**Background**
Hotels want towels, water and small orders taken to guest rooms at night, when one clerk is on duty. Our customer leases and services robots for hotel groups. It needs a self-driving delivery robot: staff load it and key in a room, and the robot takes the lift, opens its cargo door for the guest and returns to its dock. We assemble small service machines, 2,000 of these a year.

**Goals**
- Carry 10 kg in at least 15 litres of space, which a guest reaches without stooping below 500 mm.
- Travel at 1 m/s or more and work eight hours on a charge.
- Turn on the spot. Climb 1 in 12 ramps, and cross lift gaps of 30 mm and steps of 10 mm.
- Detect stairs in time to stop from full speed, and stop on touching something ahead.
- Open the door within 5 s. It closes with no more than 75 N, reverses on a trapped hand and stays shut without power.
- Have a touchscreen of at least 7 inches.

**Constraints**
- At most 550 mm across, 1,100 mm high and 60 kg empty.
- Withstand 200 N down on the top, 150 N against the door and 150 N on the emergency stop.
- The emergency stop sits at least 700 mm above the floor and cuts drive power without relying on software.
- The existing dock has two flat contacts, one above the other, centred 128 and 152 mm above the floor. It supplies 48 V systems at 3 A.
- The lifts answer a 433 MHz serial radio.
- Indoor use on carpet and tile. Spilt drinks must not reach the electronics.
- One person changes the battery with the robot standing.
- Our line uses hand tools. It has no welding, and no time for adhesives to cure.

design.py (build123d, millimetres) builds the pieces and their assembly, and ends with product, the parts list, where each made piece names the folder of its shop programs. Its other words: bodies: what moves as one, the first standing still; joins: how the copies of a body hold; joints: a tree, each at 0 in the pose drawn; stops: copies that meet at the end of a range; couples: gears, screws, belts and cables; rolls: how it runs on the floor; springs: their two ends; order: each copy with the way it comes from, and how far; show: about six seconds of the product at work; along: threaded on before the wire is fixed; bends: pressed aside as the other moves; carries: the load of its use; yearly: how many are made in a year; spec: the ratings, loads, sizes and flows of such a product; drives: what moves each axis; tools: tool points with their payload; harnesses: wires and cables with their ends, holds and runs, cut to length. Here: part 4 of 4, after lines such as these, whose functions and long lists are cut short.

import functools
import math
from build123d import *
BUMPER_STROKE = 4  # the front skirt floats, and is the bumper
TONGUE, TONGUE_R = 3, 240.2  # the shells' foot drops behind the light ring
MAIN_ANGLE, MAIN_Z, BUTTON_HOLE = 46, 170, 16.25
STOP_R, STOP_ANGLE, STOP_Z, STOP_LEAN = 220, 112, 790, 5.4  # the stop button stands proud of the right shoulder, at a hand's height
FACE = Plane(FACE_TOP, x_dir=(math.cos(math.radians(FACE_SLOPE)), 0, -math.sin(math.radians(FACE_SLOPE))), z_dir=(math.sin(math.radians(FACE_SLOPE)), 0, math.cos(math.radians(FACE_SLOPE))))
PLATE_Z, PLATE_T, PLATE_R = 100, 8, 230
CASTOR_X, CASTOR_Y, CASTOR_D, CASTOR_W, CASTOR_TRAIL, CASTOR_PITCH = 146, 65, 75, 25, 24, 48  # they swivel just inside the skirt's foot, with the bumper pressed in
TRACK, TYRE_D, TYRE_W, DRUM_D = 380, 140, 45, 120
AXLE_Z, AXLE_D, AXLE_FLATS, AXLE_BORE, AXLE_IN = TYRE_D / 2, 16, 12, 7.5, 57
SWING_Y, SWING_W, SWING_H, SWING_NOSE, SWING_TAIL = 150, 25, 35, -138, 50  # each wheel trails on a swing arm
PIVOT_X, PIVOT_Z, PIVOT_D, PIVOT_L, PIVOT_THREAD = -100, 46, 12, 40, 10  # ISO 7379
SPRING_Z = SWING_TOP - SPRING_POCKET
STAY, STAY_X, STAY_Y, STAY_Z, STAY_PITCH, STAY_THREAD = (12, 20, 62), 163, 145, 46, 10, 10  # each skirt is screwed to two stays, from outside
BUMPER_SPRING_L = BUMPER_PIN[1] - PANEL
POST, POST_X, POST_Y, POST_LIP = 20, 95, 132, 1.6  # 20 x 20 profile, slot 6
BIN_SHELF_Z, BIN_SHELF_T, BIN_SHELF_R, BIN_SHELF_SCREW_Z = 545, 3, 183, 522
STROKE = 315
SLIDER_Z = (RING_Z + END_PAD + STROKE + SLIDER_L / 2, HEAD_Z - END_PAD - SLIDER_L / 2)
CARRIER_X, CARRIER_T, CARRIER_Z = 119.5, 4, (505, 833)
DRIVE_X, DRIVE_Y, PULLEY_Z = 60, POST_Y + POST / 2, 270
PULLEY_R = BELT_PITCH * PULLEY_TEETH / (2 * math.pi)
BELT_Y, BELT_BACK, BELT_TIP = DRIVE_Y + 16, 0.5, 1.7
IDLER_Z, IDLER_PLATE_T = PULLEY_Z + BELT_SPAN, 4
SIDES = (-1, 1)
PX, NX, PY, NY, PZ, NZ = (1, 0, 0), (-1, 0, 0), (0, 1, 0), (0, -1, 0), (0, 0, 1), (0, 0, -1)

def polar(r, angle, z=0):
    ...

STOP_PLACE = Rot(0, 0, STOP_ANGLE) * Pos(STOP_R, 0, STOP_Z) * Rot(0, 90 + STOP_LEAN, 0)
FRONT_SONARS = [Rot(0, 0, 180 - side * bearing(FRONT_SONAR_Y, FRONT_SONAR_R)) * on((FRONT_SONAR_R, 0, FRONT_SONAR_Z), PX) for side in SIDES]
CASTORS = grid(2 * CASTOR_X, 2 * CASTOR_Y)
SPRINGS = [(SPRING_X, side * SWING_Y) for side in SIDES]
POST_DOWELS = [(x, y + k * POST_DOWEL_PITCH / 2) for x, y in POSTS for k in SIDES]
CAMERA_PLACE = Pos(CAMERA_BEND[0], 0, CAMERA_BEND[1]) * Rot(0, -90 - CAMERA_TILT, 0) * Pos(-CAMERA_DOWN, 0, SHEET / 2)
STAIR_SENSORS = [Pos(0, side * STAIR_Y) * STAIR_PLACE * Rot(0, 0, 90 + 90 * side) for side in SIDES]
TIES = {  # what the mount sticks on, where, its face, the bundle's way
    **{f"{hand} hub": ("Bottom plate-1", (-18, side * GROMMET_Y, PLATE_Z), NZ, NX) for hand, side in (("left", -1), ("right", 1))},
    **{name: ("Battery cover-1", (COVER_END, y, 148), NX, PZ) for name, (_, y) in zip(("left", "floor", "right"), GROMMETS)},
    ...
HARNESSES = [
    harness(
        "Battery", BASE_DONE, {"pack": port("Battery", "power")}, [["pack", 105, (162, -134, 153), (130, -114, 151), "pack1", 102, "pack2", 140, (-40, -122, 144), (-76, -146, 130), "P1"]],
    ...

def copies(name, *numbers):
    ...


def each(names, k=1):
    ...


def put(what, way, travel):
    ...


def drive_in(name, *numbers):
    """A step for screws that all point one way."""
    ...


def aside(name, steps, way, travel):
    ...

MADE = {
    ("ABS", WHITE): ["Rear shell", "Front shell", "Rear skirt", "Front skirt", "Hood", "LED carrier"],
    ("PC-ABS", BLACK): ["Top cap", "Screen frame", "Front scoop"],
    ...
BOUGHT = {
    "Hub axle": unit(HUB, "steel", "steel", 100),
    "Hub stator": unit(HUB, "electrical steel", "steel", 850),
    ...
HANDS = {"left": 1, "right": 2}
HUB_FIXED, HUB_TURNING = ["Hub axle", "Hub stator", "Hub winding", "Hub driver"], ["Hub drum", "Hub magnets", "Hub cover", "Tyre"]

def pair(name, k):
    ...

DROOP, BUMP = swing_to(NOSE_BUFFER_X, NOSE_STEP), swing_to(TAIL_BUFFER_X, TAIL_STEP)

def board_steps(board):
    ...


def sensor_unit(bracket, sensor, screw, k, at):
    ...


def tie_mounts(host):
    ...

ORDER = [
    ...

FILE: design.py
    *aside("head", [
        {"put": ["Head plate-1"]}, put(copies("Post dowel")[8:], NZ, 10), put("Head edging", PZ, 15),
        put(copies("End pad", 3, 4), NZ, 10),
        *aside("camera", [{"put": ["Camera bracket-1"]}, put("Depth camera", Plane(CAMERA_PLACE).z_dir, 60), drive_in("Camera screw")], NZ, 20),
        *[step for k, at in enumerate(STAIR_SENSORS, 1) for step in sensor_unit("Stair bracket", "Stair sensor", "Stair screw", k, at)],
        drive_in("Hanger screw", *range(5, 11)),
    ], PZ, 120),
    drive_in("Post screw", 5, 6, 7, 8), *tie_mounts("Head plate"),
    *board_steps("Head"),
    put("Aerial", PZ, 40), put("Lift radio", PZ, 40), put("Cap standoff", PZ, 10),
    put(copies("Ring diffuser", 1), PY, 260), put(copies("Ring diffuser", 2), NY, 260),
    put(copies("LED carrier", 1), PZ, 660), put(copies("LED carrier", 2), PZ, 660), drive_in("Ring screw"),
    {"put": ["LED strip-1"], "in_place": "wound"},
    *aside("rear skirt", [
        {"put": ["Rear skirt-1"]},
        put("Main switch", polar(1, MAIN_ANGLE), 40), put(copies("Button nut", 2), polar(-1, MAIN_ANGLE), 30),
    ], PX, 260),
    drive_in("Skirt screw"),
    put("Bumper spring", NX, 100), put("Front skirt", NX, 260), put("Bumper screw", NX, 100),
    *aside("scoop", [{"put": ["Front scoop-1"]}, put("Sensor window", NX, 20)], NX, 160),
    drive_in("Scoop screw"),
    {"group": "front shell", "steps": [
        {"put": ["Front shell-1"]},
        *[put(copies(name, k), Plane(at).z_dir * way, 30) for k, at in enumerate(FRONT_SONARS, 1) for name, way in (("Sonar sleeve", 1), ("Front sonar", -1))],
        put(each(["Stop button", "Stop head"]), Plane(STOP_PLACE).z_dir, 60), put(copies("Button nut", 1), -Plane(STOP_PLACE).z_dir, 35),
    ]},
    {"put": ["@front shell"], "path": [(0, 0, TONGUE + 0.5), (-270, 0, 0)]},
    {"group": "rear shell", "steps": [{"put": ["Rear shell-1"]}, put("Badge panel", PX, 80)]},
    {"put": ["@rear shell"], "path": [(0, 0, TONGUE + 0.5), (270, 0, 0)]},
    drive_in("Shell screw"),
    *aside("top", [
        {"put": ["Top cap-1"]},
        put("Screen frame", FACE.z_dir, 30),
        {"group": "screen", "steps": [{"put": each(["Touchscreen", "Display glass"])}, put("Screen gasket", FACE.z_dir, 10)]},
        {"put": ["@screen"], "path": [tuple(FACE.z_dir * -8), (0, 0, -130)]}, drive_in("Screen screw"),
        put("Speaker", PZ, 120), drive_in("Speaker screw"),
    ], PZ, 60),
    drive_in("Cap screw"),
    *aside("hood", [{"put": ["Hood-1"]}, put("Sound membrane", NZ, 100)], PZ, 100),
]

product = {
    "name": "Hotel delivery robot",
    "yearly": 2000,
    "pieces": {**{name: {"folder": name.lower().replace(" ", "_"), "material": material, "finish": finish} for (material, finish), names in MADE.items() for name in names}, **BOUGHT},
    "bodies": {
        "chassis": [],
        **{f"{hand} carriage": each(HUB_FIXED + ["Swing arm", "Axle clamp"], k) + pair("Pivot bush", k) + pair("Axle screw", k) for hand, k in HANDS.items()},
        **{f"{hand} wheel": each(HUB_TURNING, k) + pair("Hub bearing", k) for hand, k in HANDS.items()},
        **{f"castor fork {k}": copies("Castor fork", k) for k in (1, 2, 3, 4)},
        **{f"castor wheel {k}": copies("Castor wheel", k) for k in (1, 2, 3, 4)},
        "door": [copy for name in ("Cargo door", "Door trim", "Door carrier", "Slider", "Slider screw", "Door screw", "Belt arm", "Arm screw", "Arm nut", "Belt clamp", "Belt screw", "Belt nut") for copy in copies(name)],
        "door pulley": each(["Door shaft", "Pulley", "Pulley set screw"]),
        "door idler": ["Idler-1"],
        "bumper": ["Front skirt-1"],
    },
    "joins": [  # glue is adhesive tape or a self-adhesive back, except under the display glass
        *[[stud, "Battery cover-1", "press"] for stud in copies("Router stud")],
        *[[grommet, "Bottom plate-1", "snap"] for grommet in copies("Edge grommet")],
        *[[edging, "Deck-1", "snap"] for edging in copies("Rear edging") + copies("Front edging")],
        *[[edging, "Head plate-1", "snap"] for edging in copies("Head edging")],
        *[[copy, f"{host}-{k}", "press"] for name, host in (("Pivot bush", "Swing arm"), ("Fork dowel", "Pivot fork")) for k in (1, 2) for copy in pair(name, k)],
        *[[dowel, "Deck-1" if k < len(POST_DOWELS) else "Head plate-1", "press"] for k, dowel in enumerate(copies("Post dowel"))],
        *[[pad, plate, "glue"] for k, plate in ((1, "Deck-1"), (2, "Head plate-1")) for pad in pair("End pad", k)],
        *[[f"Sonar sleeve-{k}", "Front shell-1", "snap"] for k in (1, 2)],
        *[[f"Front sonar-{k}", f"Sonar sleeve-{k}", "press"] for k in (1, 2)],
        *[["LED strip-1", carrier, "glue"] for carrier in copies("LED carrier")],
        ["Display glass-1", "Touchscreen-1", "glue"], ["Spill dam-1", "Bin-1", "glue"], ["Battery pad-1", "Battery-1", "glue"], ["Badge panel-1", "Rear shell-1", "glue"], ["Door trim-1", "Cargo door-1", "glue"],
        ["Sensor window-1", "Front scoop-1", "glue"], ["Safety edge-1", "Bottom plate-1", "glue"], ["Felt wiper-1", "Bin shelf-1", "glue"],
        ["Door edge-1", "Bin-1", "glue"], ["Screen gasket-1", "Touchscreen-1", "glue"], ["Sound membrane-1", "Hood-1", "glue"],
        ["Aerial-1", "Head plate-1", "glue"], ["Lift radio-1", "Head plate-1", "glue"], ["Bin lamp-1", "Bin-1", "snap"], ["Hood-1", "Top cap-1", "snap"],
        *[[f"Tie mount-{k}", host, "glue"] for k, (host, *_) in enumerate(TIES.values(), 1)],
    ],
    "joints": [
        *[{"name": f"{hand} suspension", "type": "hinge", "on": "chassis", "moves": f"{hand} carriage", "at": (PIVOT_X, side * SWING_Y, PIVOT_Z), "axis": NY, "range": [DROOP, BUMP]} for hand, side in zip(HANDS, SIDES)],
        *[{"name": f"{hand} wheel", "type": "hinge", "on": f"{hand} carriage", "moves": f"{hand} wheel", "at": (0, side * TRACK / 2, AXLE_Z), "axis": NY} for hand, side in zip(HANDS, SIDES)],
        *[{"name": f"castor swivel {k}", "type": "hinge", "on": "chassis", "moves": f"castor fork {k}", "at": (x, y, PLATE_Z - 8), "axis": PZ} for k, (x, y) in enumerate(CASTORS, 1)],
        *[{"name": f"castor roll {k}", "type": "hinge", "on": f"castor fork {k}", "moves": f"castor wheel {k}", "at": (x + CASTOR_TRAIL, y, CASTOR_D / 2), "axis": NY} for k, (x, y) in enumerate(CASTORS, 1)],
        {"name": "door", "type": "slide", "on": "chassis", "moves": "door", "at": (CARRIER_X, POST_Y, SLIDER_Z[0]), "axis": NZ, "range": [0, STROKE]},
        {"name": "door pulley", "type": "hinge", "on": "chassis", "moves": "door pulley", "at": (DRIVE_X, DRIVE_Y, PULLEY_Z), "axis": PY},
        {"name": "door idler", "type": "hinge", "on": "chassis", "moves": "door idler", "at": (DRIVE_X, BELT_Y, IDLER_Z), "axis": PY},
        {"name": "bumper", "type": "slide", "on": "chassis", "moves": "bumper", "at": (-STAY_X - BUMPER_SPRING_L, STAY_Y, STAY_Z), "axis": PX, "range": [0, BUMPER_STROKE]},
    ],
    "stops": [
        *[{"joint": f"{hand} suspension", "at": angle, "between": [f"Swing arm-{k}", buffer]} for hand, k in HANDS.items() for angle, buffer in zip((DROOP, BUMP), pair("Bump stop", k))],
        {"joint": "bumper", "at": 0, "between": ["Front skirt-1", "Bumper screw-1"]},
        {"joint": "bumper", "at": BUMPER_STROKE, "between": ["Front skirt-1", "Deck-1"]},
        {"joint": "door", "at": 0, "between": ["Slider-3", "End pad-3"]},
        {"joint": "door", "at": STROKE, "between": ["Slider-1", "End pad-1"]},
    ],
    "couples": [
        {"follows": "door pulley", "drive": "door", "ratio": math.degrees(1 / PULLEY_R), "between": ["Pulley-1", "Belt clamp-1"], "belt": "Belt-1"},
        {"follows": "door idler", "drive": "door pulley", "between": ["Idler-1", "Pulley-1"], "belt": "Belt-1"},
    ],
    "springs": [
        *[{"copy": f"Spring-{k}", "from": [f"{hand} carriage", (*SPRINGS[k - 1], SPRING_Z)], "to": ["chassis", (*SPRINGS[k - 1], PLATE_Z)]} for hand, k in HANDS.items()],
        *[{"copy": f"Bumper spring-{k}", "from": ["chassis", (-STAY_X, side * STAY_Y, STAY_Z)], "to": ["bumper", (-STAY_X - BUMPER_SPRING_L, side * STAY_Y, STAY_Z)]} for k, side in enumerate(SIDES, 1)],
    ],
    "bends": [["Safety edge-1", "Front skirt-1"]],
    "rolls": {"along": NX, "wheels": [*[[f"{hand} wheel", f"Tyre-{k}"] for hand, k in HANDS.items()], *[[f"castor roll {k}", f"Castor wheel-{k}"] for k in (1, 2, 3, 4)]]},
    "drives": [
        *[{"joint": f"{hand} wheel", "by": each(["Hub stator", "Hub magnets"], k), "rated": 8.5, "peak": 25.5, "speed": 984, "brake": False} for hand, k in HANDS.items()],
        {"joint": "door", "by": ["Door gearbox-1", "Door shaft-1"], "rated": 40, "peak": 49, "speed": 95, "brake": True},  # the driver's 0.94 A limit sets the peak; no brake holds it, but the self-locking worm
    ],
    "tools": [{"on": "Bin-1", "at": (10, 0, BIN_SHELF_Z + 7), "payload_kg": 10}],
    "carries": [{"on": ["Bin-1"], "newtons": 100}],
    "harnesses": HARNESSES,
    "order": ORDER,
    "show": [
        {"light": True, "seconds": 0.4},
        {"move": {"roll": 500}, "seconds": 1.2},
        {"move": {"door": STROKE}, "seconds": 3.4, "steady": True},
        {"move": {"door": 0}, "seconds": 3.4, "steady": True},
        {"move": {"roll": 400, **{f"castor swivel {k}": 180 for k in (1, 2, 3, 4)}}, "seconds": 0.6},
        {"move": {"roll": 0}, "seconds": 1},
    ],
    "spec": {
        "size": [500, 500, 980], "volts": 48, "watts": 70, "run_hours": 8,  # watts: the mean over a shift
        "grams": 50000,
        "loads": [{"on": "Top cap-1", "newtons": 200, "way": NZ}, {"on": "Cargo door-1", "newtons": 150, "way": NX}, {"on": "Stop head-1", "newtons": 150, "way": polar(-1, STOP_ANGLE)}],
    },
}
